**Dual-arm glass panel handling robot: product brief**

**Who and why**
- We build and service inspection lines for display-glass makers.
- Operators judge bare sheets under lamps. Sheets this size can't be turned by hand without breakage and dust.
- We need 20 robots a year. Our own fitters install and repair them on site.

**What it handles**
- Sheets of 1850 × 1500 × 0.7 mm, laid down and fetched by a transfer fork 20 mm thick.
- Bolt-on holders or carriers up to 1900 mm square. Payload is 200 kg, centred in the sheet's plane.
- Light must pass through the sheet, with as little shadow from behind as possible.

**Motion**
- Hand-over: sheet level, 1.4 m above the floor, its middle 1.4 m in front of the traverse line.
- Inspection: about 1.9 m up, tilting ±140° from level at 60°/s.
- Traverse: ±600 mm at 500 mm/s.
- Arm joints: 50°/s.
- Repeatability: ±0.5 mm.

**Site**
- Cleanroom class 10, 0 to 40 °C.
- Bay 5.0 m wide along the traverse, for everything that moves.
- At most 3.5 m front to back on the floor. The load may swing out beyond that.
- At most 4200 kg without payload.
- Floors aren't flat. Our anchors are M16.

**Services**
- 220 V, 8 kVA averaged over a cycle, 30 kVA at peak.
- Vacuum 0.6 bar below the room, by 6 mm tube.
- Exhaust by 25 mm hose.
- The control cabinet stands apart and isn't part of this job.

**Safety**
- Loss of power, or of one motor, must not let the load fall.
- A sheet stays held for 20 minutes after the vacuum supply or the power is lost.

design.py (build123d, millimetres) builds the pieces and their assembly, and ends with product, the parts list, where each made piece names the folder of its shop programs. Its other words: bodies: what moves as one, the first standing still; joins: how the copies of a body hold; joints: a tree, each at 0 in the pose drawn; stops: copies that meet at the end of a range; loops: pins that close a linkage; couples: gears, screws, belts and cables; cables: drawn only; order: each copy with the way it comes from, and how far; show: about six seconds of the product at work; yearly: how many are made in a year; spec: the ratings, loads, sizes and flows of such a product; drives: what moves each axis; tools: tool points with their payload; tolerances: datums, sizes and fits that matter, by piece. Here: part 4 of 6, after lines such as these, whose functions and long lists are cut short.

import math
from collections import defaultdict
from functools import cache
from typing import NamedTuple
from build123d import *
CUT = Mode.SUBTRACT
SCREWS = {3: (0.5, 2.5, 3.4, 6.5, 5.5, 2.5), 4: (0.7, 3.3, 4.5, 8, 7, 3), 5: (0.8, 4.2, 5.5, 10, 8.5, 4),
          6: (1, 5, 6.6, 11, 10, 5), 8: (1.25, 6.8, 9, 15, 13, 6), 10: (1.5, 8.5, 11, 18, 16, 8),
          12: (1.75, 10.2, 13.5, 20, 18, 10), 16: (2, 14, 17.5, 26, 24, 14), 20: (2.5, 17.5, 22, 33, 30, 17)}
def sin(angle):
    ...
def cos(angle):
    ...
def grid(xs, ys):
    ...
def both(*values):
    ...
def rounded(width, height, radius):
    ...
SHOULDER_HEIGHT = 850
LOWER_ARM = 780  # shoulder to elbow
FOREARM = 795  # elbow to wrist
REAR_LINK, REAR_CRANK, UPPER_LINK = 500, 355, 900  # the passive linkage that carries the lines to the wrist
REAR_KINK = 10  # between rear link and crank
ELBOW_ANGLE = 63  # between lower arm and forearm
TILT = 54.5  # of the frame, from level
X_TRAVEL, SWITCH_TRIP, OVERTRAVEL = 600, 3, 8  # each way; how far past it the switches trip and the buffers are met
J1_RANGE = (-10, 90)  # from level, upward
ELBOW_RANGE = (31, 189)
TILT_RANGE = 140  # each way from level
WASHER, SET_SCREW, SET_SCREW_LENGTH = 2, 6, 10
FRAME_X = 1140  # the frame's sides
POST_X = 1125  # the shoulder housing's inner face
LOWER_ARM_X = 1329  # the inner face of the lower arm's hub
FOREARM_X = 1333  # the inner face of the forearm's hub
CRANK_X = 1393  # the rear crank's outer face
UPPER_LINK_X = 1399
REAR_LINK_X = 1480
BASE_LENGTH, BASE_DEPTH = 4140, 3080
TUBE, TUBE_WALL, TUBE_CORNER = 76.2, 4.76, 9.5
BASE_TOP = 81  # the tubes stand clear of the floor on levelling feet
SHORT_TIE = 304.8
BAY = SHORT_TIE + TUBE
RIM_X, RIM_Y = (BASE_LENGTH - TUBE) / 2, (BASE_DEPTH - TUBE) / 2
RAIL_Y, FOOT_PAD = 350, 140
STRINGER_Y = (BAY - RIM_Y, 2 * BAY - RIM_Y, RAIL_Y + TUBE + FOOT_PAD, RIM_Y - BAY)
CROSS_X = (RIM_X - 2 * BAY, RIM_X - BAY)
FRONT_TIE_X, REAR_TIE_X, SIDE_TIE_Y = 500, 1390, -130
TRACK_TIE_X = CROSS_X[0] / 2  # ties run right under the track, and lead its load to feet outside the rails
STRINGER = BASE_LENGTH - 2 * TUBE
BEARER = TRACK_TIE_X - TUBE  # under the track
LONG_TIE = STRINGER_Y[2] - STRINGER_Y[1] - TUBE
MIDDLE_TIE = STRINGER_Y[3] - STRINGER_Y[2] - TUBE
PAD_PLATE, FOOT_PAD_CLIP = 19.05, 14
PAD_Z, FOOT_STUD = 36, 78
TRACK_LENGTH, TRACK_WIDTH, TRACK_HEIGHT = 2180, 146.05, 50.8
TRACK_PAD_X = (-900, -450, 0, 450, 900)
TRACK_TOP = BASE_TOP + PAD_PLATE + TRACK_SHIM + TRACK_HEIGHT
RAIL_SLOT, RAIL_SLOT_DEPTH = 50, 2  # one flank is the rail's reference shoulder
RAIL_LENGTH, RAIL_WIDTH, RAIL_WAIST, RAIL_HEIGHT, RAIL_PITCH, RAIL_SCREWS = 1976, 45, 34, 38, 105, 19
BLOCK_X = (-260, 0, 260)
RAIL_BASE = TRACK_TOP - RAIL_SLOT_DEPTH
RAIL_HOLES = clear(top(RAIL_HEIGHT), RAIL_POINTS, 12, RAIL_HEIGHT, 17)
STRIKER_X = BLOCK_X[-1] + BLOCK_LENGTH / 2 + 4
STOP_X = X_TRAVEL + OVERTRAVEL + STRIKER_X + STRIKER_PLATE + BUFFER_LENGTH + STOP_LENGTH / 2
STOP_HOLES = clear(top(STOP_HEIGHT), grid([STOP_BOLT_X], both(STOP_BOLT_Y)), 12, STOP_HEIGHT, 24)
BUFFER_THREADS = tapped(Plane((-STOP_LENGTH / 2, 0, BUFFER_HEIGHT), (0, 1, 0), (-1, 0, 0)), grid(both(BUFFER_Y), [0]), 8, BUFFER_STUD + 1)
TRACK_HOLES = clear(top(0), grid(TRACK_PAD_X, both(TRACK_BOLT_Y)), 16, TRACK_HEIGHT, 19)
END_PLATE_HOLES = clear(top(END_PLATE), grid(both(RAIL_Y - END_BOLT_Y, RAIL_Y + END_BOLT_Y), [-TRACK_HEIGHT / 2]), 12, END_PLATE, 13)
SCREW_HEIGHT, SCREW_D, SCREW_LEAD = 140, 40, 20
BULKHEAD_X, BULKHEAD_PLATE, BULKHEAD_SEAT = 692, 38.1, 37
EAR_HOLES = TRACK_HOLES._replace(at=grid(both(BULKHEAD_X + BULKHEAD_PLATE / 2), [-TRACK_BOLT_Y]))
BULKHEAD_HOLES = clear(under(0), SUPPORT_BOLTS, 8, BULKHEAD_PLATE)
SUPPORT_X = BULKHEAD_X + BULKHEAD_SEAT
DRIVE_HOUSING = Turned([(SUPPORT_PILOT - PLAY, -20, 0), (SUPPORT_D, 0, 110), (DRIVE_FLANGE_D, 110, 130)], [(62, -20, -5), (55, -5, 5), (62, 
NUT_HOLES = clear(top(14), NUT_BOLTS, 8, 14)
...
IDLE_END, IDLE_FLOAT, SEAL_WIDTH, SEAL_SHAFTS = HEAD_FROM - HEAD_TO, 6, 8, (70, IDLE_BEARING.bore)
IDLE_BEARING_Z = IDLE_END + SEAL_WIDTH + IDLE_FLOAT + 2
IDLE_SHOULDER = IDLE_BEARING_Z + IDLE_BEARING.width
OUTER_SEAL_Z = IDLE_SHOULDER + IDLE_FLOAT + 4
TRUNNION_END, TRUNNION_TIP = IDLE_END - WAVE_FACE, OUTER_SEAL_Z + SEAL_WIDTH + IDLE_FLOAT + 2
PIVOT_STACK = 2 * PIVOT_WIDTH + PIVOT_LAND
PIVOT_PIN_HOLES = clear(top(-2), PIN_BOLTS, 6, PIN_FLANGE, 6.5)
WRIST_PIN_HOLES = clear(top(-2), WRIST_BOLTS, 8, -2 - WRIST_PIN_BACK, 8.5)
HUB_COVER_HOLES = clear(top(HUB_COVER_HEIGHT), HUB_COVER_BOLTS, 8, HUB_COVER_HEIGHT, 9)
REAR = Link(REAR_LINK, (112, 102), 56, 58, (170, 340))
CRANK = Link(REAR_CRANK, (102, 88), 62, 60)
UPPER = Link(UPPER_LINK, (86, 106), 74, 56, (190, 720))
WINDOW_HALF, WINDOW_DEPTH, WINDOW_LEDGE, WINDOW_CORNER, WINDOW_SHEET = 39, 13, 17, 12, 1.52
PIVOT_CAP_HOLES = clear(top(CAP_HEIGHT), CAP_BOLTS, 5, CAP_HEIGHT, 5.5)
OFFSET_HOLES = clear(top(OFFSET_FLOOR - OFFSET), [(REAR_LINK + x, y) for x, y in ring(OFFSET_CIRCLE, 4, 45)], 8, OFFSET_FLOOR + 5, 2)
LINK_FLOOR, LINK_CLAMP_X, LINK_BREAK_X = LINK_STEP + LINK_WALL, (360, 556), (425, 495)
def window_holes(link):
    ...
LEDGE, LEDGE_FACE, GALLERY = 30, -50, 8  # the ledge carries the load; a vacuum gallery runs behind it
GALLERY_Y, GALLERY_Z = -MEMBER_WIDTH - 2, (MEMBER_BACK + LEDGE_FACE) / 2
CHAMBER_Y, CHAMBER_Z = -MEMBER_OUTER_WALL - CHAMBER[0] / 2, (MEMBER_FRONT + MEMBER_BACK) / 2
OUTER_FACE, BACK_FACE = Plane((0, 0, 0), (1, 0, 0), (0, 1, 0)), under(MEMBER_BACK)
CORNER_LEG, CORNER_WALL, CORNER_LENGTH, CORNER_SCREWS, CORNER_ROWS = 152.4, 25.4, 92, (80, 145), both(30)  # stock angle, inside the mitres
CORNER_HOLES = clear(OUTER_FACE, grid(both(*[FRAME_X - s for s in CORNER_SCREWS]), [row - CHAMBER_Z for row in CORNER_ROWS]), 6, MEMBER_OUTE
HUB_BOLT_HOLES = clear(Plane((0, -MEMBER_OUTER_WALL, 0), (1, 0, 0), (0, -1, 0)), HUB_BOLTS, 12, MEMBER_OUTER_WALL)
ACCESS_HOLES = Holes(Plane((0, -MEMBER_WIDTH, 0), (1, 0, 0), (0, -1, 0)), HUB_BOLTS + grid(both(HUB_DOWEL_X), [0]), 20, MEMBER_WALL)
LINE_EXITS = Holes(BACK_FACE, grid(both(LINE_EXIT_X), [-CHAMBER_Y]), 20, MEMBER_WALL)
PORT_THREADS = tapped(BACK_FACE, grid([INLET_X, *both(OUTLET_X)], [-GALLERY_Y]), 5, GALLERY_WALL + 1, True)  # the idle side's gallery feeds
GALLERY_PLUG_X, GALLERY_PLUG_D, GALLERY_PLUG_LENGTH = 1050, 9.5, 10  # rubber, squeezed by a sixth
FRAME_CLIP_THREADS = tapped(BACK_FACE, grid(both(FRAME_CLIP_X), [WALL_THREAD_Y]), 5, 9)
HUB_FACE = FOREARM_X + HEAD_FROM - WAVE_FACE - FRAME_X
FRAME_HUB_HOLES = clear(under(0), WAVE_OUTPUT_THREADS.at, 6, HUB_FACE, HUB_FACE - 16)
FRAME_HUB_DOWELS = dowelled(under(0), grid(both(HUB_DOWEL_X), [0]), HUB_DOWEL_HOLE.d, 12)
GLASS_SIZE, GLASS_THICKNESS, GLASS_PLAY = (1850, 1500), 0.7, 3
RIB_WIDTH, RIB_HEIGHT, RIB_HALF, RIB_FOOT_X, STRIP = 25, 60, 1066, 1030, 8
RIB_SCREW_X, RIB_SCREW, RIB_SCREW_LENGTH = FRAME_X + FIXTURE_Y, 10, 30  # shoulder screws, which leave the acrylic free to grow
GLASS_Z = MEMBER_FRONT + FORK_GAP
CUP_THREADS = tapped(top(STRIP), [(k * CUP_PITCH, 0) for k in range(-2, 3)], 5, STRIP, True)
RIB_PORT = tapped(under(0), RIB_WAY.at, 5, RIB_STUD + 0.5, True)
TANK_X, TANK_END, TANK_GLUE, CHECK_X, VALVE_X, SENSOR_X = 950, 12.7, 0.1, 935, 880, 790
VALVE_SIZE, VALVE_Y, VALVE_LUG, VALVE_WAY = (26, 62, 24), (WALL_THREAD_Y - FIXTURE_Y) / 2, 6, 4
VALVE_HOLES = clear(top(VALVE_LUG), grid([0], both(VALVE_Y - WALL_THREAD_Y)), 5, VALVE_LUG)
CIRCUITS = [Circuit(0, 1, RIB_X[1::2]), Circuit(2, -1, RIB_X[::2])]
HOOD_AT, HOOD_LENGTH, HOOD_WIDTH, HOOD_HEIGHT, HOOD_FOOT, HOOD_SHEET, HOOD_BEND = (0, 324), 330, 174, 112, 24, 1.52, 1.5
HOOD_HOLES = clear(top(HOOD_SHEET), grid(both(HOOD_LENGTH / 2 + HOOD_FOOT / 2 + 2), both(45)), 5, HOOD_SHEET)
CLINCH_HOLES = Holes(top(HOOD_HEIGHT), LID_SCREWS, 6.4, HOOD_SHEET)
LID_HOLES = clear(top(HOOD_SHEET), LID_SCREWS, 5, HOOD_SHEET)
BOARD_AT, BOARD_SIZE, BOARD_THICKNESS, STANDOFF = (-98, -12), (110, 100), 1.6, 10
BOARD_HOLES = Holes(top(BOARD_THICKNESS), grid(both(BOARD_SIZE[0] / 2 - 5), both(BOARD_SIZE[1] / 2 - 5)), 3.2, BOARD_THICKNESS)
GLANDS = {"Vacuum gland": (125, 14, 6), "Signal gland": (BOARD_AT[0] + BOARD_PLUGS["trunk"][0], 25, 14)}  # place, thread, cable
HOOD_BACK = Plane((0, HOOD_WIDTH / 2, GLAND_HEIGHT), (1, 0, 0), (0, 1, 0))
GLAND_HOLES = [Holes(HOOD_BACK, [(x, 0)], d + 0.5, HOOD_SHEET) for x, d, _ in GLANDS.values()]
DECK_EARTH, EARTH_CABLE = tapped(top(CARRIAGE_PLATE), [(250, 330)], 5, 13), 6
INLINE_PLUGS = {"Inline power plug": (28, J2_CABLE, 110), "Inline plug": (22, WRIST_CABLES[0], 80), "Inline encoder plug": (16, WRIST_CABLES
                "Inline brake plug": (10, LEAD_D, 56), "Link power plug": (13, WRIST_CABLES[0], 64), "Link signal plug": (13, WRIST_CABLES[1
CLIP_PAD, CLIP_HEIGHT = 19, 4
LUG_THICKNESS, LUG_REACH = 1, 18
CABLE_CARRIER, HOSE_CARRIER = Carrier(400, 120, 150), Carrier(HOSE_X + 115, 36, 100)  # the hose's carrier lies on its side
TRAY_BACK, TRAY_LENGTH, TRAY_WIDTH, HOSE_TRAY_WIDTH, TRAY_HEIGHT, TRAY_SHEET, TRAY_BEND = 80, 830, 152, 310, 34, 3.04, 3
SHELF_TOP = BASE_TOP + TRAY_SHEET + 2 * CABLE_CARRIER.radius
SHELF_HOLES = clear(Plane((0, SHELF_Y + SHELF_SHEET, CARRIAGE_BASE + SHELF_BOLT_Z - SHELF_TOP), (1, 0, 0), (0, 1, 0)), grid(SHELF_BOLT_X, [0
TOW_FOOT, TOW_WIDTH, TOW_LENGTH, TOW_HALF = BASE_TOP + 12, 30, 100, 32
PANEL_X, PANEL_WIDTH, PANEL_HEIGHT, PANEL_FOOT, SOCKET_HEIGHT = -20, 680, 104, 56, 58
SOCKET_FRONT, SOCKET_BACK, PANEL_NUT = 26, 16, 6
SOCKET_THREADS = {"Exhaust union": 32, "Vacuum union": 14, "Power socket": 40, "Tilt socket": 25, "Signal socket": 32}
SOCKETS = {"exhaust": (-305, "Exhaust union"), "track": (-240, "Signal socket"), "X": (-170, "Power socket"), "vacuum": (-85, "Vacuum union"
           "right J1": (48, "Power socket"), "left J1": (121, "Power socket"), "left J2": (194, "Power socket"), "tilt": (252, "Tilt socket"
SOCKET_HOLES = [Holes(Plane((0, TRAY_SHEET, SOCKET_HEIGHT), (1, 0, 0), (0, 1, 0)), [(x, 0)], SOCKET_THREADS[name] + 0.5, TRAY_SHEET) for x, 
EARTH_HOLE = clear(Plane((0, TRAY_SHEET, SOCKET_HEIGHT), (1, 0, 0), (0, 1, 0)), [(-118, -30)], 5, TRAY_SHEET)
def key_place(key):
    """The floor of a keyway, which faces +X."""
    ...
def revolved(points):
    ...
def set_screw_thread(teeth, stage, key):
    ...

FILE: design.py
@cache
def make_hole_plug(d, wall):
    r = d / 2
    return revolved([(0, 0), (r - 2, 0), (r - 2, -wall - 3), (r - 0.6, -wall - 3), (r + 0.6, -wall - 0.4), (r + 0.6, -wall), (r, -wall), (r, 0), (r + 2, 0), (r + 2, 1), (r + 1.5, 1.5), (0, 1.5)])


@cache
def make_tube_plug():
    bore_size = DUCT - 2 * DUCT_WALL + 0.08
    with BuildPart() as plug:
        extrude(rounded(DUCT, DUCT, DUCT_CORNER), 5)
        extrude(rounded(bore_size, bore_size, DUCT_CORNER - DUCT_WALL), -18)
        extrude(rounded(bore_size - 5, bore_size - 5, 2), -18, mode=CUT)
    return plug.part


# ================================================================ where each copy stands, what it moves with, and when it goes in
PLACES, BODIES, JOINS, JOINTS, COUPLES, LOOPS, DRIVES, STOPS = defaultdict(list), {"base": []}, [], [], [], [], [], []
GROUPS = []
SIDES = {"left": -1, "right": 1}
ACROSS, UPWARD, FLIP = (1, 0, 0), (0, 0, 1), Rot(180, 0, 0)


def reach(point, angle, length):
    return point[0] + length * cos(angle), point[1] + length * sin(angle)


def heading(a, b):
    return math.degrees(math.atan2(b[1] - a[1], b[0] - a[0]))


# The pivots as (y, z). The lower arm lies level and points forward, along -Y.
SHOULDER = (0, SHOULDER_HEIGHT)
ELBOW = reach(SHOULDER, 180, LOWER_ARM)
WRIST = reach(ELBOW, ELBOW_ANGLE, FOREARM)
CRANK_END = reach((REAR_LINK, 0), REAR_KINK, REAR_CRANK)  # as seen from the rear link
SPAN, REAR_REACH = math.dist(SHOULDER, WRIST), math.hypot(*CRANK_END)
REAR_ANGLE = heading(SHOULDER, WRIST) - heading((0, 0), CRANK_END) - math.degrees(math.acos((REAR_REACH ** 2 + SPAN ** 2 - UPPER_LINK ** 2) / (2 * REAR_REACH * SPAN)))
KINK = reach(SHOULDER, REAR_ANGLE, REAR_LINK)
KNUCKLE = reach(KINK, REAR_ANGLE + REAR_KINK, REAR_CRANK)
FRAME = Pos(0, *WRIST) * Rot(TILT, 0, 0)
DECK_TOP = Pos(*HOOD_AT, DECK)
PANEL = Pos(PANEL_X, STRINGER_Y[3] - PANEL_FOOT / 2, BASE_TOP)
PANEL_EARTH = PANEL * EARTH_HOLE.on.location * Pos(*EARTH_HOLE.at[0], -TRAY_SHEET) * Rot(0, 180, 90)
CARRIAGE_EARTH = Pos(*DECK_EARTH.at[0], DECK) * Rot(0, 0, 90)
TRAY, HOSE_TRAY = Pos(CABLE_CARRIER.x, STRINGER_Y[2], BASE_TOP), Pos(HOSE_CARRIER.x, DUCT_Y + HOSE_CARRIER.radius, BASE_TOP)
SHELF, TOW_ARM = Pos(CABLE_CARRIER.x, STRINGER_Y[2], SHELF_TOP), Pos(HOSE_CARRIER.x, DUCT_Y, TOW_FOOT)
# Every line through a J1 pulley can be parted at the shoulder, so that the endless belt comes off.
BEAM_FLOOR = BEAM_Z - BEAM_HEIGHT / 2 + BEAM_WALL
J2_BREAKS = [("Inline power plug", 740, 92), ("Inline encoder plug", 850, 114)]  # on the beam's floor, under the hatch: piece, distance from the middle, Y
J1_BRAKE_BREAK = ("Inline brake plug", 1000, -110)
WRIST_LANE, WRIST_BREAK_Y, WRIST_BREAK_Z = 4.5, -75, SHOULDER_HEIGHT + 10  # on the back of the shoulder's cover


def pivot(x, point, angle, way):
    """A link's place: on its pivot at X = x, turned by angle from +Y toward +Z, with its own Z along way."""
    return Location(Plane((x, *point), (0, cos(angle), sin(angle)), (way, 0, 0)))


def along_screw(x, way=1):
    return pivot(x, (0, SCREW_HEIGHT), 90 - 90 * way, way)


SPINDLE = pivot(0, (0, SCREW_HEIGHT), 180, 1)
X_MOTOR = SPINDLE * Pos(0, 0, SUPPORT_X + DRIVE_HOUSING.outside[-1][2]) * FLIP


def arm_places(side):
    return {"post": pivot(side * POST_X, SHOULDER, 90, side),
            "J1 motor": pivot(side * (POST_X + LEDGE_Z - MOTOR_PLATE), (0, SHOULDER_HEIGHT + J1_MOTOR_X), 0, side),
            "lower arm": pivot(side * LOWER_ARM_X, SHOULDER, 180, side),
            "belt case": pivot(side * (LOWER_ARM_X + MOTOR_PAD_Z), SHOULDER, 180, side),
            "forearm": pivot(side * FOREARM_X, ELBOW, ELBOW_ANGLE, side),
            "wrist": pivot(side * (FOREARM_X + HEAD_TO), WRIST, ELBOW_ANGLE, side),
            "hub": pivot(side * FRAME_X, WRIST, TILT, side),
            "rear link": pivot(side * REAR_LINK_X, SHOULDER, REAR_ANGLE, side),
            "crank": pivot(side * CRANK_X, KINK, REAR_ANGLE + REAR_KINK, -side),
            "upper link": pivot(side * UPPER_LINK_X, KNUCKLE, heading(KNUCKLE, WRIST), side)}


WRIST_EARTH = arm_places(-1)["wrist"] * Pos(*HOUSING_EARTH.at[0], BRAKE_Z)
DECK_CLAMP = arm_places(-1)["wrist"] * Pos(0, DECK_CLAMP_Y, ENCODER_Z + WRIST_DECK_SHEET) * Rot(0, 0, 180)


def point(place, x=0.0, y=0.0, z=0.0):
    return [round(v, 3) for v in (place * Pos(x, y, z)).position]


def way(place, x=0.0, y=0.0, z=1.0):
    return [round(v, 6) for v in (place * Pos(x, y, z)).position - place.position]


def at(z, x=0.0, y=0.0):
    return Pos(x, y, z)


def plug_height(name):
    return CLIP_HEIGHT + INLINE_PLUGS[name][0] / 2


def wrist_break(side, lane):
    """The plug in one of the wrist's two lines, and its middle."""
    name = (("Inline encoder plug", "Inline plug"), ("Inline signal plug", "Inline union"))[side > 0][lane > 0]
    return name, (side * (POST_X + plug_height(name)), WRIST_BREAK_Y + 3 * lane, WRIST_BREAK_Z)


def copies(name, body, *places):
    first = len(PLACES[name]) + 1
    PLACES[name] += places
    names = [f"{name}-{first + k}" for k in range(len(places))]
    BODIES.setdefault(body, []).extend(names)
    return names


def put(names, direction, travel):
    return {"put": names, "from": list(direction), "travel": travel}


def aside(name, steps):
    """Builds a group on the bench."""
    GROUPS.append({"group": name, "steps": steps})
    return [f"@{name}"]


def join(kind, firsts, seconds):
    JOINS.extend([a, b, kind] for a in firsts for b in seconds)


def seats(place, holes, lift=0.0):
    """Where the screws of a pattern bear."""
    return [place * holes.on.location * Pos(x, y, lift - holes.sink[1]) for x, y in holes.at]


def screws(places, holes, length, body, lift=0.0, kind="Cap screw", travel=0):
    places = places if isinstance(places, list) else [places]
    size = holes.d if holes.kind == "tapped" else next(size for size, row in SCREWS.items() if row[2] == holes.d)
    names = copies(f"{kind} M{size}x{length}", body, *[seat for place in places for seat in seats(place, holes, lift)])
    return put(names, way(places[0] * holes.on.location), travel or length + holes.sink[1] + 10)


def dowels(place, holes, length, body, piece):
    names = copies(f"Dowel {holes.d}x{length}", body, *seats(place, holes, -holes.depth))
    join("press", names, piece)
    return put(names, way(place * holes.on.location), length)


def key_in(place, key, body):
    seat = place * key_place(key).location
    return put(copies(f"Key {key.width}x{key.height}x{key.length}", body, seat), way(seat), 15)


def bearing(name, place, turning, standing):
    return copies(f"{name} inner ring", turning, place) + copies(f"{name} outer ring", standing, place)


def hinge(name, on, moves, place, axis=ACROSS, **more):
    JOINTS.append({"name": name, "type": "hinge", "on": on, "moves": moves, "at": point(place), "axis": list(axis), **more})


def fit_pulley(name, place, teeth, stage, key, body):
    """A pulley over its key, and its set screw."""
    pulley = copies(name, body, place)
    thread = place * set_screw_thread(teeth, stage, key).on.location
    screw = copies("Thread lock set screw M6x10", body, thread * at(key.shaft / 2 + SET_SCREW_LENGTH - pulley_radius(teeth)))
    return pulley, put(screw, way(thread), pulley_radius(teeth))


def fit_motor(name, place, motor, standing, turning):
    parts = copies(name, standing, place) + copies(f"{name} shaft", turning, place)
    return parts, [{"put": parts}, key_in(place, MOTOR_KEYS[motor], turning)]


def build_base():
    """The lattice is laid out from the middle outward, and welded."""
    level, members = BASE_TOP - TUBE / 2, []

    def lay(name, length, turn, *spots):
        names = copies(name, "base", *[Pos(x, y, level) * Rot(0, 0, turn) for x, y in spots])
        half = (length / 2, TUBE / 2)[::-1 if turn % 180 else 1]
        for copy, spot in zip(names, spots):
            meet(copy, spot, half)
        return names

    def meet(copy, spot, half):
        """Welds a member to those whose outline it shares an edge with."""
        for other, middle, size in members:
            gaps = [abs(a - b) - h - s for a, b, h, s in zip(spot, middle, half, size)]
            if max(gaps) < 0.01 and min(gaps) < -1:
                join("weld", [copy], [other])
        members.append((copy, spot, half))

    bays = [y - BAY / 2 for y in STRINGER_Y[:2]]
    steps = [{"put": lay("Base stringer", STRINGER, 0, (0, STRINGER_Y[2]))}]
    for names in (lay("Base long tie", LONG_TIE, 90, *grid([0, *both(TRACK_TIE_X, *CROSS_X)], [sum(STRINGER_Y[1:3]) / 2])),
                  lay("Base bearer", BEARER, 0, *grid(both(TRACK_TIE_X / 2, 1.5 * TRACK_TIE_X), both(RAIL_Y))),
                  lay("Base middle tie", MIDDLE_TIE, 90, *grid(both(*CROSS_X), [sum(STRINGER_Y[2:]) / 2])),
                  lay("Base stringer", STRINGER, 0, (0, STRINGER_Y[1]), (0, STRINGER_Y[3])),
                  lay("Base short tie", SHORT_TIE, 90, *grid([0, *both(FRONT_TIE_X, CROSS_X[0])], bays[1:]), *grid([0, *both(REAR_TIE_X)], [RIM_Y - BAY / 2])),
                  lay("Base short tie", SHORT_TIE, 0, *grid(both(*[x + BAY / 2 for x in CROSS_X]), [SIDE_TIE_Y])),
                  lay("Base stringer", STRINGER, 0, (0, STRINGER_Y[0])),
                  lay("Base short tie", SHORT_TIE, 90, *grid([0, *both(CROSS_X[0])], bays[:1])),
                  lay("Base long rim", BASE_LENGTH, 0, (0, RIM_Y)) + lay("Base long rim", BASE_LENGTH, 180, (0, -RIM_Y)),
                  lay("Base end rim", BASE_DEPTH, 90, (-RIM_X, 0)) + lay("Base end rim", BASE_DEPTH, 270, (RIM_X, 0))):
        steps.append(put(names, UPWARD, 100))
    pads = copies("Track pad", "base", *[Pos(x, y, BASE_TOP) for x, y in grid(TRACK_PAD_X, both(RAIL_Y))])
    for copy, spot in zip(pads, grid(TRACK_PAD_X, both(RAIL_Y))):
        join("weld", [copy], [other for other, middle, size in members if all(abs(a - b) < s for a, b, s in zip(spot, middle, size))])
    inset = (TUBE + FOOT_PAD) / 2
    feet = grid(both(RIM_X - inset), both(RIM_Y - inset)) + grid(both(RIM_X - inset, CROSS_X[0] + inset), (STRINGER_Y[1] + inset, STRINGER_Y[2] + inset)) \
        + grid(both(inset, TRACK_TIE_X + inset), both(RAIL_Y + inset)) + grid(both(TRACK_TIE_X - inset), [STRINGER_Y[1] + inset])
    foot_pads = copies("Foot pad", "base", *[Pos(x, y, PAD_Z) * Rot(0, 0, 180 * (x > 0)) for x, y in feet])
    for copy, spot in zip(foot_pads, feet):
        meet(copy, spot, (FOOT_PAD / 2, FOOT_PAD / 2))
    trays, panel = copies("Cable tray", "base", TRAY) + copies("Hose tray", "base", HOSE_TRAY), copies("Connector panel", "base", PANEL)
    join("weld", trays, ["Base stringer-1"])
    join("weld", panel, ["Base stringer-3"])
    steps += [put(foot_pads, UPWARD, 180), put(pads, UPWARD, 40), put(trays + panel, UPWARD, 40),
              put(copies("Levelling foot", "base", *[Pos(x, y, 0) for x, y in feet]), (0, 0, -1), 90),
              put(copies("Foot nut", "base", *[Pos(x, y, PAD_Z + PAD_PLATE) for x, y in feet]), UPWARD, 40),
              *fit_carrier_end("Cable carrier end", CABLE_CARRIER, TRAY * at(TRAY_SHEET), "base"),
              *fit_carrier_end("Hose carrier end", HOSE_CARRIER, HOSE_TRAY * at(TRAY_SHEET, y=HOSE_CARRIER.radius), "base")]
    for (_, name), holes in zip(SOCKETS.values(), SOCKET_HOLES):
        steps += fit_socket(name, seats(PANEL, holes)[0], TRAY_SHEET, "base")
    return steps + fit_earth(PANEL_EARTH, "base") + [put(copies("Earth nut", "base", PANEL_EARTH * at(-TRAY_SHEET - 4.7)), way(PANEL_EARTH, z=-1), 20)]


def fit_earth(seat, body, travel=25):
    return [put(copies("Earth lug", body, seat), way(seat), travel), put(copies("Earth stud", body, seat * at(LUG_THICKNESS)), way(seat), travel)]


def fit_carrier_end(name, carrier, place, body):
    return [put(copies(name, body, place), UPWARD, 30), screws(place, carrier.holes, 10, body)]


def fit_plug(name, middle, axis, away, wall, travel, body="carriage"):
    """An inline plug in its clip, which sticks to a wall."""
    place = Location(Plane(middle, away, axis))
    plug, clip = copies(name, body, place), copies(f"{name} clip", body, place)
    join("clamp", clip, plug)
    join("glue", clip, wall)
    return put(aside(f"{name.lower()} {len(PLACES[name])}", [{"put": plug}, put(clip, axis, 70)]), away, travel)


def fit_clips(place, holes, body):
    return [put(copies("Lead clip", body, *seats(place, holes)), way(place * holes.on.location), 20), screws(place, holes, 10, body, CLIP_LEG, "Thread lock screw")]


def fit_clamps(places, body, travel):
    return [put(copies("Cable clamp", body, *places), way(places[0]), travel), screws(places, CLAMP_HOLES, 20, body, kind="Thread lock screw", travel=travel)]


def fit_socket(name, seat, wall, body, nut_from=None):
    size = GLANDS[name][1] if name in GLANDS else SOCKET_THREADS[name]
    socket = put(copies(name, body, seat), way(seat), 30)
    nut = copies(f"Panel nut M{size}", body, seat * at(-wall - PANEL_NUT))
    return [put(nut, *nut_from), socket] if nut_from else [socket, put(nut, way(seat, z=-1), 20)]


NUT_ELBOW = seats(along_screw(0) * at(BRACKET_SEAT), NUT_PORT)[0] * Rot(0, 0, 180)
PLATE_ELBOW = seats(at(CARRIAGE_BASE), NUT_LINE_THREAD)[0] * Rot(0, 0, -90)


def build_traverse():
    tracks = [Pos(0, y, TRACK_TOP) * Rot(0, 0, 180 * (y < 0)) for y in both(RAIL_Y)]
    rails = [track * at(-RAIL_SLOT_DEPTH) for track in tracks]
    blocks = [copies("Rail block", "carriage", *[Pos(x, y, RAIL_BASE) * Rot(0, 0, 180 * (x > 0)) for y in both(RAIL_Y)]) for x in BLOCK_X]
    plate, bracket = Pos(0, 0, CARRIAGE_BASE), along_screw(0)
    front, rear = copies("Track beam", "base", *tracks)
    bulkheads = copies("Bulkhead", "base", *[along_screw(side * BULKHEAD_X, side) for side in (-1, 1)])
    track = [{"put": [front]}, put(bulkheads, (0, 0, -1), 30), put([rear], UPWARD, 30), screws(tracks, EAR_HOLES, 55, "base")]
    steps = [put(copies("Track shim", "base", *[pad * at(PAD_PLATE) for pad in PLACES["Track pad"]]), UPWARD, 20),
             put(aside("track", track), UPWARD, 120), screws(tracks, TRACK_HOLES, 50, "base"),
             put(copies("Profile rail", "base", *rails), UPWARD, 60), screws(rails, RAIL_HOLES, 40, "base"),
             *[put(pair, ACROSS, RAIL_LENGTH) for pair in blocks]]
    strikers = []
    for side in (-1, 1):
        stops = [Pos(side * STOP_X, y, TRACK_TOP) * Rot(0, 0, 90 - 90 * side) for y in both(RAIL_Y)]
        strikers += copies("Striker", "carriage", *[pivot(side * STRIKER_X, (y, CARRIAGE_BASE), 90 - 90 * side, side) for y in both(RAIL_Y)])
        for stop in stops:
            bench = [{"put": copies("Stop block", "base", stop)}]
            for seat in seats(stop, BUFFER_THREADS):
                buffer = copies("Buffer stud", "base", seat) + copies("Buffer cushion", "base", seat)
                bench.append(put(buffer, way(seat), 30))
            steps.append(put(aside(f"end stop {len(PLACES['Stop block'])}", bench), UPWARD, 70))
        steps.append(screws(stops, STOP_HOLES, 50, "base"))
        STOPS.append({"joint": "X", "at": side * (X_TRAVEL + OVERTRAVEL), "between": [strikers[-1], buffer[1]]})
    steps += [put(aside("carriage plate", [{"put": copies("Carriage plate", "carriage", plate)}, put(copies("Nut bracket", "carriage", bracket) + strikers, (0, 0, -1), 30),
                                           screws(plate, BRACKET_HOLES, 50, "carriage"), screws(plate, STRIKER_HOLES, 55, "carriage"),
                                           *[put(copies("Grease nipple", "carriage", *seats(plate, holes)), way(holes.on.location), 20) for holes in NIPPLE_THREADS],
                                           put(copies("Grease elbow", "carriage", PLATE_ELBOW), (0, 0, -1), 20)]), UPWARD, 150),
              screws(plate, BLOCK_HOLES, 55, "carriage")]

    screw, nut = copies("Ball screw", "ball screw", SPINDLE), copies("Ball nut", "carriage", bracket * at(BRACKET_SEAT))
    drive, tail = along_screw(SUPPORT_X), along_screw(-SUPPORT_X, -1)
    steps += [put(screw + nut, ACROSS, 2 * SUPPORT_X + 20), screws(bracket * at(BRACKET_SEAT), NUT_HOLES, 25, "carriage"),
              {"put": copies("Grease elbow", "carriage", NUT_ELBOW), "path": [way(NUT_ELBOW, z=20), [CARRIAGE_LENGTH / 2 + 50, 0, 0], [0, 0, 250]]}]
    tail_bearing = bearing("Tail bearing", tail * at(-20), "ball screw", "base")
    join("press", tail_bearing[:1], screw)
    steps += [put(tail_bearing, (-1, 0, 0), 40), put(copies("Shaft circlip 30", "ball screw", tail * at(-4)), (-1, 0, 0), 30),
              put(copies("Screw tail housing", "base", tail), (-1, 0, 0), 40), screws(along_screw(-BULKHEAD_X, -1), BULKHEAD_HOLES, 50, "base")]
    housing = copies("Screw drive housing", "base", drive)
    supports = [bearing("Support bearing", drive * at(z), "ball screw", "base") for z in (-20, 5)]
    steps += [put(supports[0], ACROSS, 100), put(housing, ACROSS, 110), screws(along_screw(BULKHEAD_X), BULKHEAD_HOLES, 50, "base"),
              put(copies("Bearing spacer", "ball screw", drive), ACROSS, 140), put(supports[1], ACROSS, 140), put(copies("Screw lock nut", "ball screw", drive * at(20)), ACROSS, 120)]
    key = key_in(SPINDLE, SCREW_KEY, "ball screw")
    coupling = copies("Coupling", "ball screw", SPINDLE * at(COUPLING_Z))
    motor, bench = fit_motor("Servo motor 1.8 kW", X_MOTOR, TRACK_MOTOR, "base", "ball screw")
    join("clamp", coupling, screw + motor[1:])
    steps += [key, put(coupling, ACROSS, 100), put(aside("X motor", bench), ACROSS, 60), screws(X_MOTOR, motor_holes(TRACK_MOTOR), 25, "base")]
    for side in (-1, 1):
        end = pivot(side * TRACK_LENGTH / 2, (0, TRACK_TOP), 90 - 90 * side, side)
        shelf = end * SWITCH_BRACKET_THREADS.on.location
        seat = seats(shelf, SWITCH_HOLE)[0]
        bench = [{"put": copies("Switch bracket", "base", shelf)},
                 put(copies("Overtravel switch", "base", at(CARRIAGE_BASE - SWITCH_GAP, side * SWITCH_X, side * SWITCH_Y) * FLIP), UPWARD, 60),
                 put(copies("Switch nut", "base", seat), UPWARD, 60), put(copies("Switch nut", "base", seat * at(-SWITCH_BRACKET - SWITCH_NUT)), (0, 0, -1), 50)]
        steps += [put(copies("Track end plate", "base", end), way(end), 30), screws(end, END_PLATE_HOLES, 30, "base"),
                  put(aside(f"overtravel switch {len(PLACES['Switch bracket'])}", bench), UPWARD, 60), screws(end, SWITCH_BRACKET_THREADS, 16, "base", SWITCH_BRACKET)]

    # The range runs from buffer to buffer; the controller keeps within X_TRAVEL.
    JOINTS.append({"name": "X", "type": "slide", "on": "base", "moves": "carriage", "at": [0, RAIL_Y, RAIL_BASE + RAIL_HEIGHT / 2], "axis": list(ACROSS), "range": both(X_TRAVEL + OVERTRAVEL)})
    hinge("ball screw", "base", "ball screw", drive)
    COUPLES.append({"follows": "ball screw", "drive": "X", "ratio": -360 / SCREW_LEAD, "between": screw + nut, "unit": True})
    # 11.5 N m on a lead of 20 at 90%; 500 mm/s is its rated 1500 rpm.
    DRIVES.append({"joint": "X", "by": motor, "rated": 3250, "peak": 8100, "speed": 500, "brake": True})
    return steps

def build_beam():
    """The weldment of tube, pad, flanges, conduits and exhaust; then the pedestal, while its screws can be reached."""
    beam, pad, pedestal = Pos(0, 0, BEAM_Z), Pos(0, 0, DECK + PEDESTAL_HEIGHT), at(DECK)
    tube, seat = copies("Beam tube", "carriage", beam), copies("Beam pad", "carriage", pad)
    welded, bench = seat, [{"put": tube}, put(seat, (0, 0, -1), 30)]
    for side in SIDES.values():
        flange = pivot(side * BEAM_HALF, (0, BEAM_Z), 90, side)
        end = copies("Beam flange", "carriage", flange)
        brackets = copies("Conduit bracket", "carriage", *[pivot(side * x - CONDUIT_BRACKET_PLATE / 2, (CONDUIT_Y, CONDUIT_Z), 0, 1) for x in CONDUIT_BRACKET_X])
        conduit = copies("Conduit", "carriage", pivot(side * CONDUIT_FROM, (CONDUIT_Y, CONDUIT_Z), 0, side))
        welded = welded + end + brackets
        join("weld", conduit, brackets)
        bench += [put(end, way(flange), 40), put(brackets, (0, 1, 0), 40), put(conduit, way(flange), CONDUIT_TO), dowels(flange, FLANGE_DOWELS, 35, "carriage", end)]
        for x, outward in ((CONDUIT_FROM, -side), (CONDUIT_TO, side)):
            bush = copies("Conduit bush", "carriage", pivot(side * x, (CONDUIT_Y, CONDUIT_Z), 0, outward))
            join("press", bush, conduit)
            bench.append(put(bush, (outward, 0, 0), 15))
    branch, run = Pos(FEEDER_X, (BEAM_WIDTH + FEEDER_LENGTH) / 2, FEEDER_Z) * Rot(0, 0, 90), Pos(DUCT_FROM + DUCT_LENGTH / 2, DUCT_Y, DUCT_Z)
    feeder, box, tow = copies("Duct feeder", "carriage", branch), copies("Left exhaust duct", "carriage", run), copies("Tow arm", "carriage", TOW_ARM)
    join("weld", welded + feeder, tube)
    join("weld", feeder + tow, box)
    bench += [put(feeder, (0, 1, 0), 40), put(box, (0, 0, -1), 30), put(tow, (0, 1, 0), 30),
              *fit_socket("Exhaust union", seats(run, DUCT_OUTLET)[0], DUCT_WALL, "carriage", ((-1, 0, 0), HOSE_X - DUCT_FROM + 30))]
    for place, length, outward, piece in ((run, DUCT_LENGTH, -1, box), (run, DUCT_LENGTH, 1, box), (branch, FEEDER_LENGTH, 1, feeder)):
        mouth = place * pivot(outward * length / 2, (0, 0), 0, outward)
        plug = copies("Duct plug", "carriage", mouth)
        join("press", plug, piece)
        bench.append(put(plug, way(mouth), 30))
    column = copies("Pedestal", "carriage", pedestal)
    grips = copies("Port grip", "carriage", *[Location(Plane((side * BEAM_CABLE_X, PORT_GRIP_Y, DECK + PEDESTAL_PORT_Z), (side, 0, 0), (0, -side, 0))) for side in SIDES.values()])
    join("press", grips, column)
    return aside("beam", [*bench, *fit_carrier_end("Hose carrier end", HOSE_CARRIER, TOW_ARM, "carriage"), dowels(pad, HEAD_DOWEL, 24, "carriage", seat), put(column, (0, 0, -1), 30),
                          screws(pedestal, HEAD_HOLES, 50, "carriage"), dowels(pedestal, FOOT_DOWEL, 24, "carriage", column), put(grips, (0, 1, 0), 40)])


def build_carriage():
    board, cover = DECK_TOP * at(STANDOFF, *BOARD_AT), at(BEAM_Z + BEAM_HEIGHT / 2)
    cowl, lid = copies("Junction hood", "carriage", DECK_TOP), DECK_TOP * at(HOOD_HEIGHT)
    clinched = copies("Clinch nut", "carriage", *[seat * FLIP for seat in seats(DECK_TOP, CLINCH_HOLES, -HOOD_SHEET)])
    entry = copies("Cable entry", "carriage", DECK_TOP * HOOD_BACK.location)
    join("press", clinched, cowl)
    join("snap", entry, cowl)
    hood = [{"put": cowl}, put(clinched, (0, 0, -1), 10), put(entry, (0, 1, 0), 20)]
    for name, holes in zip(GLANDS, GLAND_HOLES):
        hood += fit_socket(name, seats(DECK_TOP, holes)[0], HOOD_SHEET, "carriage")
    return [put(build_beam(), UPWARD, 60), screws(at(DECK), FOOT_HOLES, 55, "carriage", travel=BEAM_Z + BEAM_HEIGHT - DECK),
            put(copies("Beam cover", "carriage", cover), UPWARD, 20), screws(cover, ROUND_COVER_HOLES, 12, "carriage", kind="Button screw"),
            put(copies("Standoff", "carriage", *seats(board, BOARD_HOLES, -STANDOFF - BOARD_THICKNESS)), UPWARD, 20),
            put(copies("Encoder board", "carriage", board), UPWARD, 30), put(copies("Cap screw M3x6", "carriage", *seats(board, BOARD_HOLES)), UPWARD, 20),
            *fit_earth(CARRIAGE_EARTH, "carriage"), put(aside("hood", hood), UPWARD, 60), screws(DECK_TOP, HOOD_HOLES, 10, "carriage", kind="Button screw"),
            put(copies("Hood lid", "carriage", lid), UPWARD, 20), screws(lid, LID_HOLES, 6, "carriage", kind="Button screw"),
            put(copies("Carrier shelf", "carriage", SHELF), (0, 1, 0), 20), screws(SHELF, SHELF_HOLES, 20, "carriage", kind="Thread lock screw"),
            *fit_carrier_end("Cable carrier end", CABLE_CARRIER, SHELF, "carriage")]


def brake_place(side):
    """The J1 brake's plate, with its groove toward the robot's front."""
    return arm_places(side)["post"] * at(BRAKE_PLATE_Z) * Rot(0, 0, 90 * side)


def build_shoulder(name, side):
    """Housing, J1 reducer, brake, belt and motor as one unit; then the lower arm."""
    place, outboard, inboard = arm_places(side), (side, 0, 0), (-side, 0, 0)
    post, arm, lower, gear, rotor = place["post"], place["lower arm"], *(f"{name} {body}" for body in ("lower arm", "J1 input", "J1 motor"))
    seat, plate = post * at(POST_REDUCER_SEAT), post * at(LEDGE_Z - MOTOR_PLATE, J1_MOTOR_X)
    reducer = copies("J1 reducer case", "carriage", seat) + copies("J1 reducer output", lower, arm * at(J1_OUTPUT_Z - J1_FACE)) + copies("J1 reducer input", gear, seat)
    motor, bench = fit_motor("Servo motor 6 kW", place["J1 motor"], BIG_MOTOR, "carriage", rotor)
    belt_line = post * at(SHOULDER_PULLEY_Z)
    small, set_screw = fit_pulley("J1 motor pulley", place["J1 motor"] * at(SHOULDER_PULLEY_Z - LEDGE_Z + MOTOR_PLATE), SHOULDER_BELT.small, SHOULDER_BELT, MOTOR_KEYS[BIG_MOTOR], rotor)
    large, belt = copies("J1 reducer pulley", gear, belt_line), copies("J1 belt", "carriage", belt_line * at(0, J1_MOTOR_X))
    bench += [put(copies("Motor plate", "carriage", plate), outboard, 70), screws(plate, motor_holes(BIG_MOTOR), 25, "carriage"), put(small, outboard, 50), set_screw]
    washers = seats(post, LEDGE_THREADS, MOTOR_PLATE)
    carrier, brake = brake_place(side), brake_place(side) * at(-BRAKE_PLATE_THICKNESS)
    braked = [{"put": reducer}, put(copies("Brake plate", "carriage", carrier), inboard, 20), screws(carrier, BRAKE_PLATE_HOLES, 16, "carriage", kind="Thread lock screw"),
              put(copies("J1 brake", "carriage", brake) + copies("J1 brake disc", gear, post * at(J1_BRAKE_Z)), inboard, 20), screws(brake, J1_BRAKE_HOLES, 40, "carriage", kind="Thread lock screw")]
    unit = [{"put": copies("Shoulder housing", "carriage", post)}, put(aside(f"{name} J1 reducer", braked), outboard, 140), screws(seat, J1_CASE_HOLES, 45, "carriage"),
            put(large, inboard, 130), screws(belt_line, PULLEY_HOLES, 65, gear, kind="Thread lock screw", travel=140),
            put(aside(f"{name} J1 motor", bench), inboard, 130), {"put": belt, "in_place": "wound"},  # an endless belt, slipped on with the motor loose
            screws(post, DRAW_HOLES, 40, "carriage", kind="Thread lock screw"),
            put(copies("Washer M10", "carriage", *washers), inboard, 80), screws(post, LEDGE_THREADS, 30, "carriage", MOTOR_PLATE + WASHER, travel=110)]
    cover = pivot(side * (POST_X - COVER_SHEET / 2) + COVER_SHEET / 2, SHOULDER, 90, -1)
    sheet, grommet = copies("Shoulder cover", "carriage", cover), copies("Cover grommet", "carriage", cover * at(COVER_SHEET, *GROMMET_AT))
    join("snap", grommet, sheet)
    tube, hatch = arm * at(HUB_WEB), at(BEAM_Z + BEAM_HEIGHT / 2, side * HATCH_X)
    pipe, collar = copies("Cable tube", lower, tube * at(COVER_SHEET)), copies("Cable tube flange", lower, tube)
    grip = copies("Cable grip", lower, tube * at(-GRIP_Z - GRIP_LENGTH))
    join("weld", pipe, collar)
    join("press", grip, pipe)
    beam_plugs = [fit_plug(title, (side * x, y, BEAM_FLOOR + plug_height(title)), outboard, UPWARD, ["Beam tube-1"], BEAM_HEIGHT) for title, x, y in (*J2_BREAKS, J1_BRAKE_BREAK)]
    wrist_plugs = [fit_plug(*wrist_break(side, lane), UPWARD, outboard, sheet, 20) for lane in both(WRIST_LANE)]
    steps = [put(copies("Shoulder shim", "carriage", pivot(side * (POST_X - SHOULDER_SHIM), (0, BEAM_Z), 90, side)), outboard, 30),
             put(aside(f"{name} shoulder", unit), outboard, BIG_MOTOR.length), screws(post, POST_HOLES, 120, "carriage"),
             *beam_plugs, put(copies("Hatch cover", "carriage", hatch), UPWARD, 20), screws(hatch, HATCH_HOLES, 12, "carriage", kind="Button screw"),
             put(aside(f"{name} shoulder cover", [{"put": sheet}, put(grommet, inboard, 15), *wrist_plugs]), inboard, 40),
             screws(post, ARCH_THREADS, 12, "carriage", COVER_SHEET, "Button screw"),
             put(copies("Lower arm", lower, arm), outboard, 170), screws(arm, HUB_HOLES, 50, lower, travel=120),
             put(aside(f"{name} cable tube", [{"put": pipe}, put(collar, outboard, 10), put(grip, outboard, 40)]), outboard, 270), screws(tube, CABLE_TUBE_HOLES, 12, lower, kind="Thread lock screw", travel=80)]
    # With the elbow nearly shut, the linkage would come down on the base above 70 degrees; the controller's safety-rated limits keep them apart.
    hinge(f"{name} J1", "carriage", lower, seat, (-1, 0, 0), range=list(J1_RANGE))
    hinge(gear, "carriage", gear, seat, (-1, 0, 0))
    hinge(rotor, "carriage", rotor, plate, (-1, 0, 0))
    COUPLES.extend([{"follows": gear, "drive": f"{name} J1", "ratio": -J1_RATIO, "between": reducer[:0:-1], "unit": True},
                    {"follows": rotor, "drive": gear, "between": small + large, "belt": belt[0]}])
    # 19.1 N m x 360 at 85%, against 5500 N m with the arm stretched level and loaded; 50 degrees a second is its rated 3000 rpm.
    # The motor's brake holds 9000 N m; the reducer's holds 8900 N m without the belt.
    DRIVES.append({"joint": f"{name} J1", "by": motor, "rated": 5800, "peak": 11500, "speed": 50, "brake": True})
    return steps


def build_elbow(name, side):
    """J2 reducer, forearm, and the belt case that closes the fork and carries the brake."""
    place, outboard, inboard = arm_places(side), (side, 0, 0), (-side, 0, 0)
    arm, case, fore = place["lower arm"], place["belt case"], place["forearm"]
    lower, forearm, gear, counter, rotor = (f"{name} {body}" for body in ("lower arm", "forearm", "J2 input", "countershaft", "J2 motor"))
    seat, lid = arm * at(J2_SEAT, LOWER_ARM), arm * at(-CHEEK - COVER_SHEET, LOWER_ARM)
    reducer = copies("J2 reducer case", lower, seat) + copies("J2 reducer output", forearm, fore * at(J2_OUTPUT_Z - J2_FACE)) + copies("J2 reducer input", gear, seat)
    steps = [put(reducer, outboard, 110), screws(seat, J2_CASE_HOLES, 35, lower),
             put(copies("Elbow cover", lower, lid), inboard, 20), screws(arm, ELBOW_COVER_THREADS, 12, lower, COVER_SHEET, "Button screw"),
             put(copies("Forearm", forearm, fore), outboard, 60), screws(fore, FOREARM_HOLES, 40, forearm, travel=130),
             dowels(arm, PAD_DOWELS, 24, lower, [f"Lower arm-{len(PLACES['Lower arm'])}"])]

    flange, idler, axle = (case * at(0, x) for x in (J2_MOTOR_X, COUNTER_X, LOWER_ARM))
    motor, bench = fit_motor("Servo motor 3 kW", flange, SMALL_MOTOR, lower, rotor)
    first, set_screw = fit_pulley("J2 motor pulley", flange * at(FIRST_BELT_Z), MOTOR_BELT.small, MOTOR_BELT, MOTOR_KEYS[SMALL_MOTOR], rotor)
    motor_unit = aside(f"{name} J2 motor", [*bench, put(first, outboard, 40), set_screw])
    shaft, fourth = copies("Elbow input shaft", gear, axle), copies("J2 input pulley", gear, axle * at(SECOND_BELT_Z))
    support, clip = bearing("Input bearing", axle * at(INPUT_BEARING_Z), gear, lower), axle * at(INPUT_BEARING_Z)
    input_unit = aside(f"{name} J2 input", [{"put": shaft}, put(support, inboard, 200), put(copies("Shaft circlip 25", gear, clip * at(-1.2)), inboard, 190)])
    spindle = copies("Countershaft", counter, idler)
    second, second_screw = fit_pulley("Countershaft large pulley", idler * at(FIRST_BELT_Z), MOTOR_BELT.large, MOTOR_BELT, COUNTER_KEY, counter)
    third, third_screw = fit_pulley("Countershaft small pulley", idler * at(SECOND_BELT_Z), ELBOW_BELT.small, ELBOW_BELT, COUNTER_KEY, counter)
    low, high = (bearing("Countershaft bearing", idler * at(z), counter, lower) for z in (COUNTERSHAFT.outside[0][1], COUNTER_BEARING_Z))
    counter_unit = aside(f"{name} countershaft", [{"put": spindle}, key_in(idler, COUNTER_KEY, counter), put(second, inboard, 50), second_screw,
                                                  put(third, outboard, 50), third_screw, put(low, inboard, 20), put(high, outboard, 20)])
    tub, brake = copies("Belt case", lower, case), axle * at(CASE_BOSS_END) * FLIP
    join("press", support[:1], shaft)
    join("press", low[:1] + high[:1], spindle)
    unit = [{"put": tub}, put(motor_unit, inboard, 60), screws(flange, motor_holes(SMALL_MOTOR), 25, lower),
            put(input_unit, inboard, 90), put(copies("Bore circlip 52", lower, clip * at(-2)), inboard, 190), key_in(axle, INPUT_KEYS[2], gear),
            put(copies("J2 brake", lower, brake) + copies("J2 brake disc", gear, brake), inboard, 160), screws(brake, J2_BRAKE_HOLES, 65, lower, kind="Thread lock screw"),
            key_in(axle, INPUT_KEYS[0], gear), key_in(axle, INPUT_KEYS[1], gear), *fit_clips(case, CASE_CLIP_THREADS, lower),
            put(fourth, outboard, 40), put(copies("Shaft circlip 25", gear, axle * at(SECOND_BELT_Z + ELBOW_BELT.pulley_width)), outboard, 15),
            dowels(case, RIM_DOWEL_HOLES, 16, lower, tub)]
    belts = copies("J2 motor belt", lower, flange * at(FIRST_BELT_Z)) + copies("J2 input belt", lower, idler * at(SECOND_BELT_Z))
    tensioners, locks = [], []
    for k, ((stage, _, _), thread) in enumerate(zip(TENSIONED, ROLLER_THREADS), 1):
        foot, roller = seats(case, thread)[0] * Rot(0, 0, stage.lean), f"{name} tensioner {k}"
        middle = foot * at(ROLLER_FOOT, -ROLLER_THROW)
        tensioners.append(put(copies("Tensioner hub", lower, foot) + copies("Tensioner roller", roller, middle), outboard, 70))
        locks.append(screws(foot, ROLLER_HOLE, 30, lower, kind="Thread lock screw", travel=80))
        hinge(roller, lower, roller, middle * at(ROLLER_WIDTH / 2))
    cover = case * at(CASE_HEIGHT)
    caps = [cover * at(CASE_COVER, x) for x in (COUNTER_X, J2_MOTOR_X)]
    shell, plugs = copies("Belt cover", lower, cover), copies("Tensioner plug", lower, *seats(cover, TENSIONER_WAYS))
    join("snap", plugs, shell)
    hatch = copies("Plug cover", lower, arm * at(-CHEEK - COVER_SHEET, PLUG_HATCH_X))
    brake_plug = fit_plug("Inline brake plug", point(arm, BRAKE_BREAK_X, 0, plug_height("Inline brake plug") - CHEEK), way(arm, 0, 1, 0), outboard, hatch, 20, lower)
    steps += [put(aside(f"{name} belt case", unit), outboard, SMALL_MOTOR.length + 20), screws(case, CASE_HOLES, 25, lower, travel=100), put(counter_unit, outboard, 80),
              put(aside(f"{name} plug cover", [{"put": hatch}, brake_plug]), inboard, 30), screws(arm, PLUG_COVER_THREADS, 12, lower, COVER_SHEET, "Button screw"),
              *[{"put": [belt], "in_place": "wound"} for belt in belts], *tensioners,  # the endless belts go in with the countershaft
              put(shell, outboard, 30), screws(cover, CASE_COVER_HOLES, 16, lower, kind="Button screw"),
              put(copies("Countershaft cap", lower, caps[0]) + copies("Pulley cap", lower, caps[1]), outboard, 30),
              screws(caps[0], COUNTER_CAP_HOLES, 16, lower), screws(caps[1], PULLEY_CAP_HOLES, 16, lower),
              *locks, put(plugs, outboard, 20)]  # the tensioners hang on loose screws until the caps are on, and are set and locked through the cover
    hinge(f"{name} J2", lower, forearm, seat, range=[limit - ELBOW_ANGLE for limit in ELBOW_RANGE])
    for body, axis in ((gear, seat), (counter, idler), (rotor, flange)):
        hinge(body, lower, body, axis)
    COUPLES.extend([{"follows": gear, "drive": f"{name} J2", "ratio": -J2_RATIO, "between": reducer[:0:-1], "unit": True},
                    {"follows": counter, "drive": gear, "between": third + fourth, "belt": belts[1]},
                    {"follows": rotor, "drive": counter, "between": first + second, "belt": belts[0]}])
    # 9.55 N m x 353 at 75%, against 2400 N m with the forearm level and loaded; 50 degrees a second is 2950 rpm.
    # The motor's brake holds 4240 N m; the input shaft's holds 4040 N m without the belts.
    DRIVES.append({"joint": f"{name} J2", "by": motor, "rated": 2500, "peak": 4000, "speed": 50, "brake": True})
    return steps


def build_tilt_drive():
    """The left wrist: strain wave reducer, frameless motor, brake and encoder."""
    place, outboard, inboard, forearm = arm_places(-1), (-1, 0, 0), ACROSS, "left forearm"
    wrist, seat = place["wrist"], place["wrist"] * at(HEAD_FROM - HEAD_TO) * FLIP
    reducer = copies("Tilt reducer case", forearm, seat) + copies("Tilt reducer output", "frame", place["hub"] * at(HUB_FACE + WAVE_FACE) * FLIP) + copies("Tilt reducer input", "tilt rotor", seat)
    shaft, rotor = copies("Rotor shaft", "tilt rotor", wrist), copies("Tilt rotor", "tilt rotor", wrist * at(STATOR_Z))
    support = bearing("Rotor bearing", wrist * at(ROTOR_BEARING_Z), "tilt rotor", forearm)
    housing, stator = copies("Tilt motor housing", forearm, wrist), copies("Tilt stator", forearm, wrist * at(STATOR_Z))
    windings = copies("Tilt winding", forearm, wrist * at(STATOR_Z - END_WINDING), wrist * at(STATOR_Z + STATOR_STACK))
    brake, encoder = wrist * at(BRAKE_Z), wrist * at(ENCODER_Z)
    hub = copies("Tilt encoder hub", "tilt rotor", encoder)
    join("glue", rotor + hub, shaft)
    join("glue", stator, housing)
    join("press", support[:1], shaft)
    steps = [put(aside("tilt rotor", [{"put": reducer}, put(shaft, outboard, 20), screws(wrist, ROTOR_SHAFT_HOLES, 30, "tilt rotor", kind="Thread lock screw"), put(rotor, outboard, 110),
                                      put(support, outboard, 80), key_in(wrist, BRAKE_KEY, "tilt rotor")]), inboard, 170),
             screws(seat, WAVE_HOLES, 25, forearm),
             put(aside("tilt stator", [{"put": housing}, put(stator + windings, inboard, 50)]), outboard, 120), *fit_earth(WRIST_EARTH, forearm, 70),
             put(copies("Wave washer", forearm, brake * at(-WAVE_ROOM)), outboard, 70), put(copies("Tilt brake", forearm, brake) + copies("Tilt brake disc", "tilt rotor", brake), outboard, 70),
             put(copies("Wrist deck", forearm, encoder), outboard, 30), screws(encoder, WRIST_DECK_HOLES, 50, forearm, travel=80),
             put(copies("Tilt encoder", forearm, encoder) + hub, outboard, 30), screws(encoder, ENCODER_HOLES, 20, forearm, travel=40), *fit_clamps([DECK_CLAMP], forearm, 30)]
    hinge("T", forearm, "frame", seat, range=[-TILT_RANGE - TILT, TILT_RANGE - TILT], after={"left J1": 60, "left J2": 60})
    hinge("tilt rotor", forearm, "tilt rotor", seat)
    COUPLES.append({"follows": "tilt rotor", "drive": "T", "ratio": -TILT_RATIO, "between": reducer[:0:-1], "unit": True})
    DRIVES.append({"joint": "T", "by": stator + rotor, "rated": 294, "peak": 647, "speed": 60, "brake": True})
    return steps


def build_idle_wrist():
    """The right wrist: a hollow trunnion in a toroidal roller bearing, between two seals."""
    place, outboard, inboard, forearm = arm_places(1), ACROSS, (-1, 0, 0), "right forearm"
    wrist, turning = place["wrist"], place["hub"] * at(HUB_FACE - TRUNNION_END)
    support, trunnion = bearing("Idle bearing", wrist * at(IDLE_BEARING_Z), "frame", forearm), copies("Trunnion", "frame", turning)
    join("press", support[:1], trunnion)
    LOOPS.append({"between": [forearm, "frame"], "at": point(wrist, z=IDLE_BEARING_Z + IDLE_BEARING.width / 2), "axis": list(ACROSS)})
    housing, inner = copies("Idle housing", forearm, wrist), copies("Shaft seal 70", forearm, wrist * at(IDLE_END))
    outer = copies("Shaft seal 60", forearm, wrist * at(OUTER_SEAL_Z + SEAL_WIDTH) * FLIP)
    join("press", inner + outer, housing)
    cartridge = [{"put": housing}, put(support, inboard, 50), put(copies("Bore circlip 110", forearm, wrist * at(IDLE_BEARING_Z - 2.5)), inboard, 30), put(inner, inboard, 20),
                 put(trunnion, inboard, 80), put(copies("Shaft circlip 60", "frame", turning * at(IDLE_SHOULDER)), outboard, 150), put(outer, outboard, 130)]
    return [put(aside("idle wrist", cartridge), outboard, 200)]


def build_linkage(name, side):
    """Three pins, and the hollow links that carry the lines from shoulder to wrist."""
    place, outboard, inboard = arm_places(side), (side, 0, 0), (-side, 0, 0)
    lower, forearm, rear, upper = (f"{name} {body}" for body in ("lower arm", "forearm", "rear link", "upper link"))
    hub_cover = place["lower arm"] * at(SHOULDER_HUB_LENGTH)
    pins = [(place["lower arm"] * at(REAR_LINK_X - LOWER_ARM_X), lower, rear), (pivot(side * UPPER_LINK_X, KNUCKLE, REAR_ANGLE + REAR_KINK, side), rear, upper),
            (place["wrist"] * at(UPPER_LINK_X - FOREARM_X - HEAD_TO), forearm, upper)]
    links = {rear: copies("Rear link", rear, place["rear link"]), upper: copies("Upper link", upper, place["upper link"])}
    inner, outer, benches = [], [], {body: [{"put": link}] for body, link in links.items()}
    for pin, standing, turning in pins:
        spots = (pin, pin * at(PIVOT_STACK) * FLIP)
        cones, cups = copies("Pivot bearing cone", standing, *spots), copies("Pivot bearing cup", turning, *spots)
        join("press", cups, links[turning])
        benches[turning] += [put(cups[:1], inboard, 30), put(cups[1:], outboard, 50)]  # the cups are pressed into the bare links
        inner.append([put(copies("Pivot seal", standing, pin), outboard, 50), put(cones[:1], outboard, 50)])
        outer.append([put(cones[1:], outboard, 50), put(copies("Pivot nut", standing, pin * at(PIVOT_STACK)), outboard, 35)])
    steps = [put(copies("Hub cover", lower, hub_cover), outboard, 20), screws(hub_cover, HUB_COVER_HOLES, 35, lower),
             put(copies("Pivot pin", lower, pins[0][0]), outboard, 20), screws(pins[0][0], PIVOT_PIN_HOLES, 20, lower), *inner[0],
             put(copies("Wrist pin", forearm, pins[2][0]), outboard, 20), screws(pins[2][0], WRIST_PIN_HOLES, 30, forearm), *inner[2],
             put(aside(rear, [*benches[rear], put(copies("Rear crank", rear, place["crank"]), inboard, 20), screws(place["rear link"], OFFSET_HOLES, 40, rear, travel=180),
                              put(copies("Pivot pin", rear, pins[1][0]), outboard, 20), screws(pins[1][0], PIVOT_PIN_HOLES, 20, rear), *inner[1]]), outboard, 60),
             *outer[0], put(aside(upper, benches[upper]), outboard, 60), *outer[1], *outer[2],
             *fit_clamps([place["upper link"] * at(LINK_FLOOR, x) for x in LINK_CLAMP_X], upper, 60)]
    for title, x, y in list(zip(("Link power plug", "Link signal plug"), LINK_BREAK_X, (CLAMP_LANE, -CLAMP_LANE)))[side > 0:]:  # the right link's hose runs through
        steps.append(fit_plug(title, point(place["upper link"], x, y, LINK_FLOOR + CLAMP_LEVEL), way(place["upper link"], 1, 0, 0), outboard, links[upper], 60, upper))
    for title, link, spot, body in (("Rear link", REAR, place["rear link"], rear), ("", CRANK, place["crank"], rear), ("Upper link", UPPER, place["upper link"], upper)):
        caps = [spot * at(link.thickness, x) for x in (0, link.length)]
        steps += [put(copies("Upper link cap" if link is UPPER else "Rear link cap", body, *caps), way(spot), 20), screws(caps, PIVOT_CAP_HOLES, 16, body)]
        if link.window:
            window = spot * at(link.thickness - WINDOW_DEPTH)
            steps += [put(copies(f"{title} cover", body, window), outboard, 25), screws(window, window_holes(link), 10, body, kind="Button screw", travel=30)]
    hinge(rear, lower, rear, pins[0][0] * at(PIVOT_STACK / 2))
    hinge(upper, rear, upper, pins[1][0] * at(PIVOT_STACK / 2))
    LOOPS.append({"between": [upper, forearm], "at": point(pins[2][0], z=PIVOT_STACK / 2), "axis": list(ACROSS)})
    return steps


def member_place(quarter):
    """The frame's members in turn: top, left, bottom, right."""
    return FRAME * Rot(0, 0, 90 * quarter) * Pos(0, FRAME_X, 0)


def on_back(quarter, holes, turn=0):
    """Fittings on a member's back, turned from its X toward the frame's middle."""
    return [seat * Rot(0, 0, turn) for seat in seats(member_place(quarter), holes)]

RIBS = [member_place(circuit.quarter) * Pos(x, -FRAME_X, LEDGE_FACE) * Rot(0, 0, -90) for circuit in CIRCUITS for x in circuit.ribs]
RIB_ELBOWS = [seats(rib, RIB_PORT)[0] * Rot(0, 0, 90) for rib in RIBS]
FEED_ELBOWS = [elbow for circuit in CIRCUITS for elbow in on_back(circuit.quarter, circuit.feeds, 90)]
INLET, *OUTLETS = (seat * Rot(0, 0, turn) for seat, turn in zip(on_back(3, PORT_THREADS), (0, 180, 0)))
CHECKS = [on_back(circuit.quarter, circuit.check, 90 - 90 * circuit.way)[0] for circuit in CIRCUITS]
SENSORS = [on_back(circuit.quarter, circuit.sensor, 90 - 90 * circuit.way)[0] for circuit in CIRCUITS]


def build_holder():
    """Five ribs, each with its groove closed by a cemented strip that carries five cups and two stops; then the sheet."""
    front, back, steps, cups = way(FRAME), way(FRAME, z=-1), [], []
    for k, (place, port) in enumerate(zip(RIBS, RIB_ELBOWS), 1):
        lid = place * at(RIB_HEIGHT)
        rib, strip = copies("Holder rib", "frame", place), copies("Cup strip", "frame", lid)
        stops = copies("Sheet stop", "frame", *[lid * Rot(0, 0, turn) * at(STRIP, GLASS_SIZE[1] / 2 + GLASS_PLAY) for turn in (0, 180)])
        join("glue", rib + stops, strip)
        bench = [{"put": rib}, put(strip, front, 20), put(stops, front, 20), put(copies("Rib elbow", "frame", port), back, 20)]
        for seat in seats(lid, CUP_THREADS):
            cups.append(copies("Suction cup fitting", "frame", seat) + copies("Suction cup", "frame", seat))
            bench.append(put(cups[-1], front, 20))
        steps += [put(aside(f"rib {k}", bench), front, 130), put(copies("Shoulder screw", "frame", *[place * at(RIB_SCREW_LENGTH, x) for x in both(RIB_SCREW_X)]), front, 110)]
    glass = copies("Glass sheet", "frame", FRAME * at(GLASS_Z))
    join("rests", glass, [cup for _, cup in cups])  # the cups hold it by vacuum at any tilt
    return [*steps, put(glass, front, 120)]


def close_ends(member, piece, tank):
    """A plug in each end of the gallery; in a rail, a bonded plate in each end of the chamber too."""
    steps = []
    for end in (-1, 1):
        outward = way(member, end, 0, 0)
        plug = copies("Gallery plug", "frame", member * pivot(end * GALLERY_PLUG_X, (GALLERY_Y, GALLERY_Z), 0, end))
        join("press", plug, piece)
        steps.append(put(plug, outward, 40))
        if tank:
            plate = copies("Tank end", "frame", member * pivot(end * TANK_X, (CHAMBER_Y, CHAMBER_Z), 0, end))
            join("glue", plate, piece)
            steps.append(put(plate, outward, 200))
    return steps


def build_frame():
    members = [member_place(k) for k in range(4)]
    head, left, foot, right = (copies(name, "frame", place) for name, place in zip(("Frame rail", "Frame drive side", "Frame feed rail", "Frame idle side"), members))
    corners = [copies("Corner block", "frame", member * Pos(FRAME_X, 0, CHAMBER_Z - CORNER_LENGTH / 2) * Rot(0, 0, 180)) for member in members]
    upward, front, back, rails = way(FRAME, 0, 1, 0), way(FRAME), way(FRAME, z=-1), []
    for title, rail, circuit in zip(("top rail", "bottom rail"), (head, foot), CIRCUITS):
        k, member = circuit.quarter, members[circuit.quarter]
        valve = member * BACK_FACE.location * at(0, circuit.way * VALVE_X, VALVE_Y)
        rails.append(aside(title, [{"put": rail}, *close_ends(member, rail, True), put(corners[k], way(member, 1, 0, 0), 170), put(corners[k + 1], way(member, -1, 0, 0), 170),
                                   screws(member, CORNER_HOLES, 20, "frame"), put(copies("Vacuum valve", "frame", valve), back, 20), screws(valve, VALVE_HOLES, 16, "frame"),
                                   *fit_clips(member, circuit.clip, "frame")]))
    idle = aside("idle side", [{"put": right}, *close_ends(members[3], right, False), *fit_clips(members[3], FRAME_CLIP_THREADS, "frame")])
    bench = [{"put": rails[1]}, put(left, upward, 170), put(idle, upward, 170), put(rails[0], upward, 170), *[screws(member, CORNER_HOLES, 20, "frame") for member in members[1::2]]]
    join("glue", head + foot, left + right)  # the mitres are bedded in adhesive; no vacuum passes them
    grommets = copies("Frame grommet", "frame", *seats(members[3], LINE_EXITS))
    join("snap", grommets, right)
    bench += [put(grommets, back, 20),
              put(copies("Vacuum elbow", "frame", INLET, *OUTLETS, *FEED_ELBOWS) + copies("Check valve", "frame", *CHECKS) + copies("Vacuum switch", "frame", *SENSORS), back, 15)]
    steps, hubs = [], []
    for side in SIDES.values():
        place = arm_places(side)["hub"]
        hubs.append((copies("Frame hub", "frame", place), place))
        steps += [put(hubs[-1][0], (-side, 0, 0), 40), screws(place, FRAME_HUB_HOLES, 25, "frame")]
    steps.append(put(aside("frame", bench), front, 400))
    for member, piece, (hub, place) in zip(members[1::2], (left, right), hubs):
        pins, plugs = copies("Pull dowel", "frame", *seats(place, FRAME_HUB_DOWELS, -FRAME_HUB_DOWELS.depth)), copies("Hole plug", "frame", *seats(member, ACCESS_HOLES))
        join("press", pins, hub)
        join("snap", plugs, piece)
        steps += [put(pins, way(member, 0, -1, 0), 100), screws(member, HUB_BOLT_HOLES, 35, "frame", travel=110), put(plugs, way(member, 0, -1, 0), 15)]
    return steps


STEPS = build_base() + build_traverse() + build_carriage()
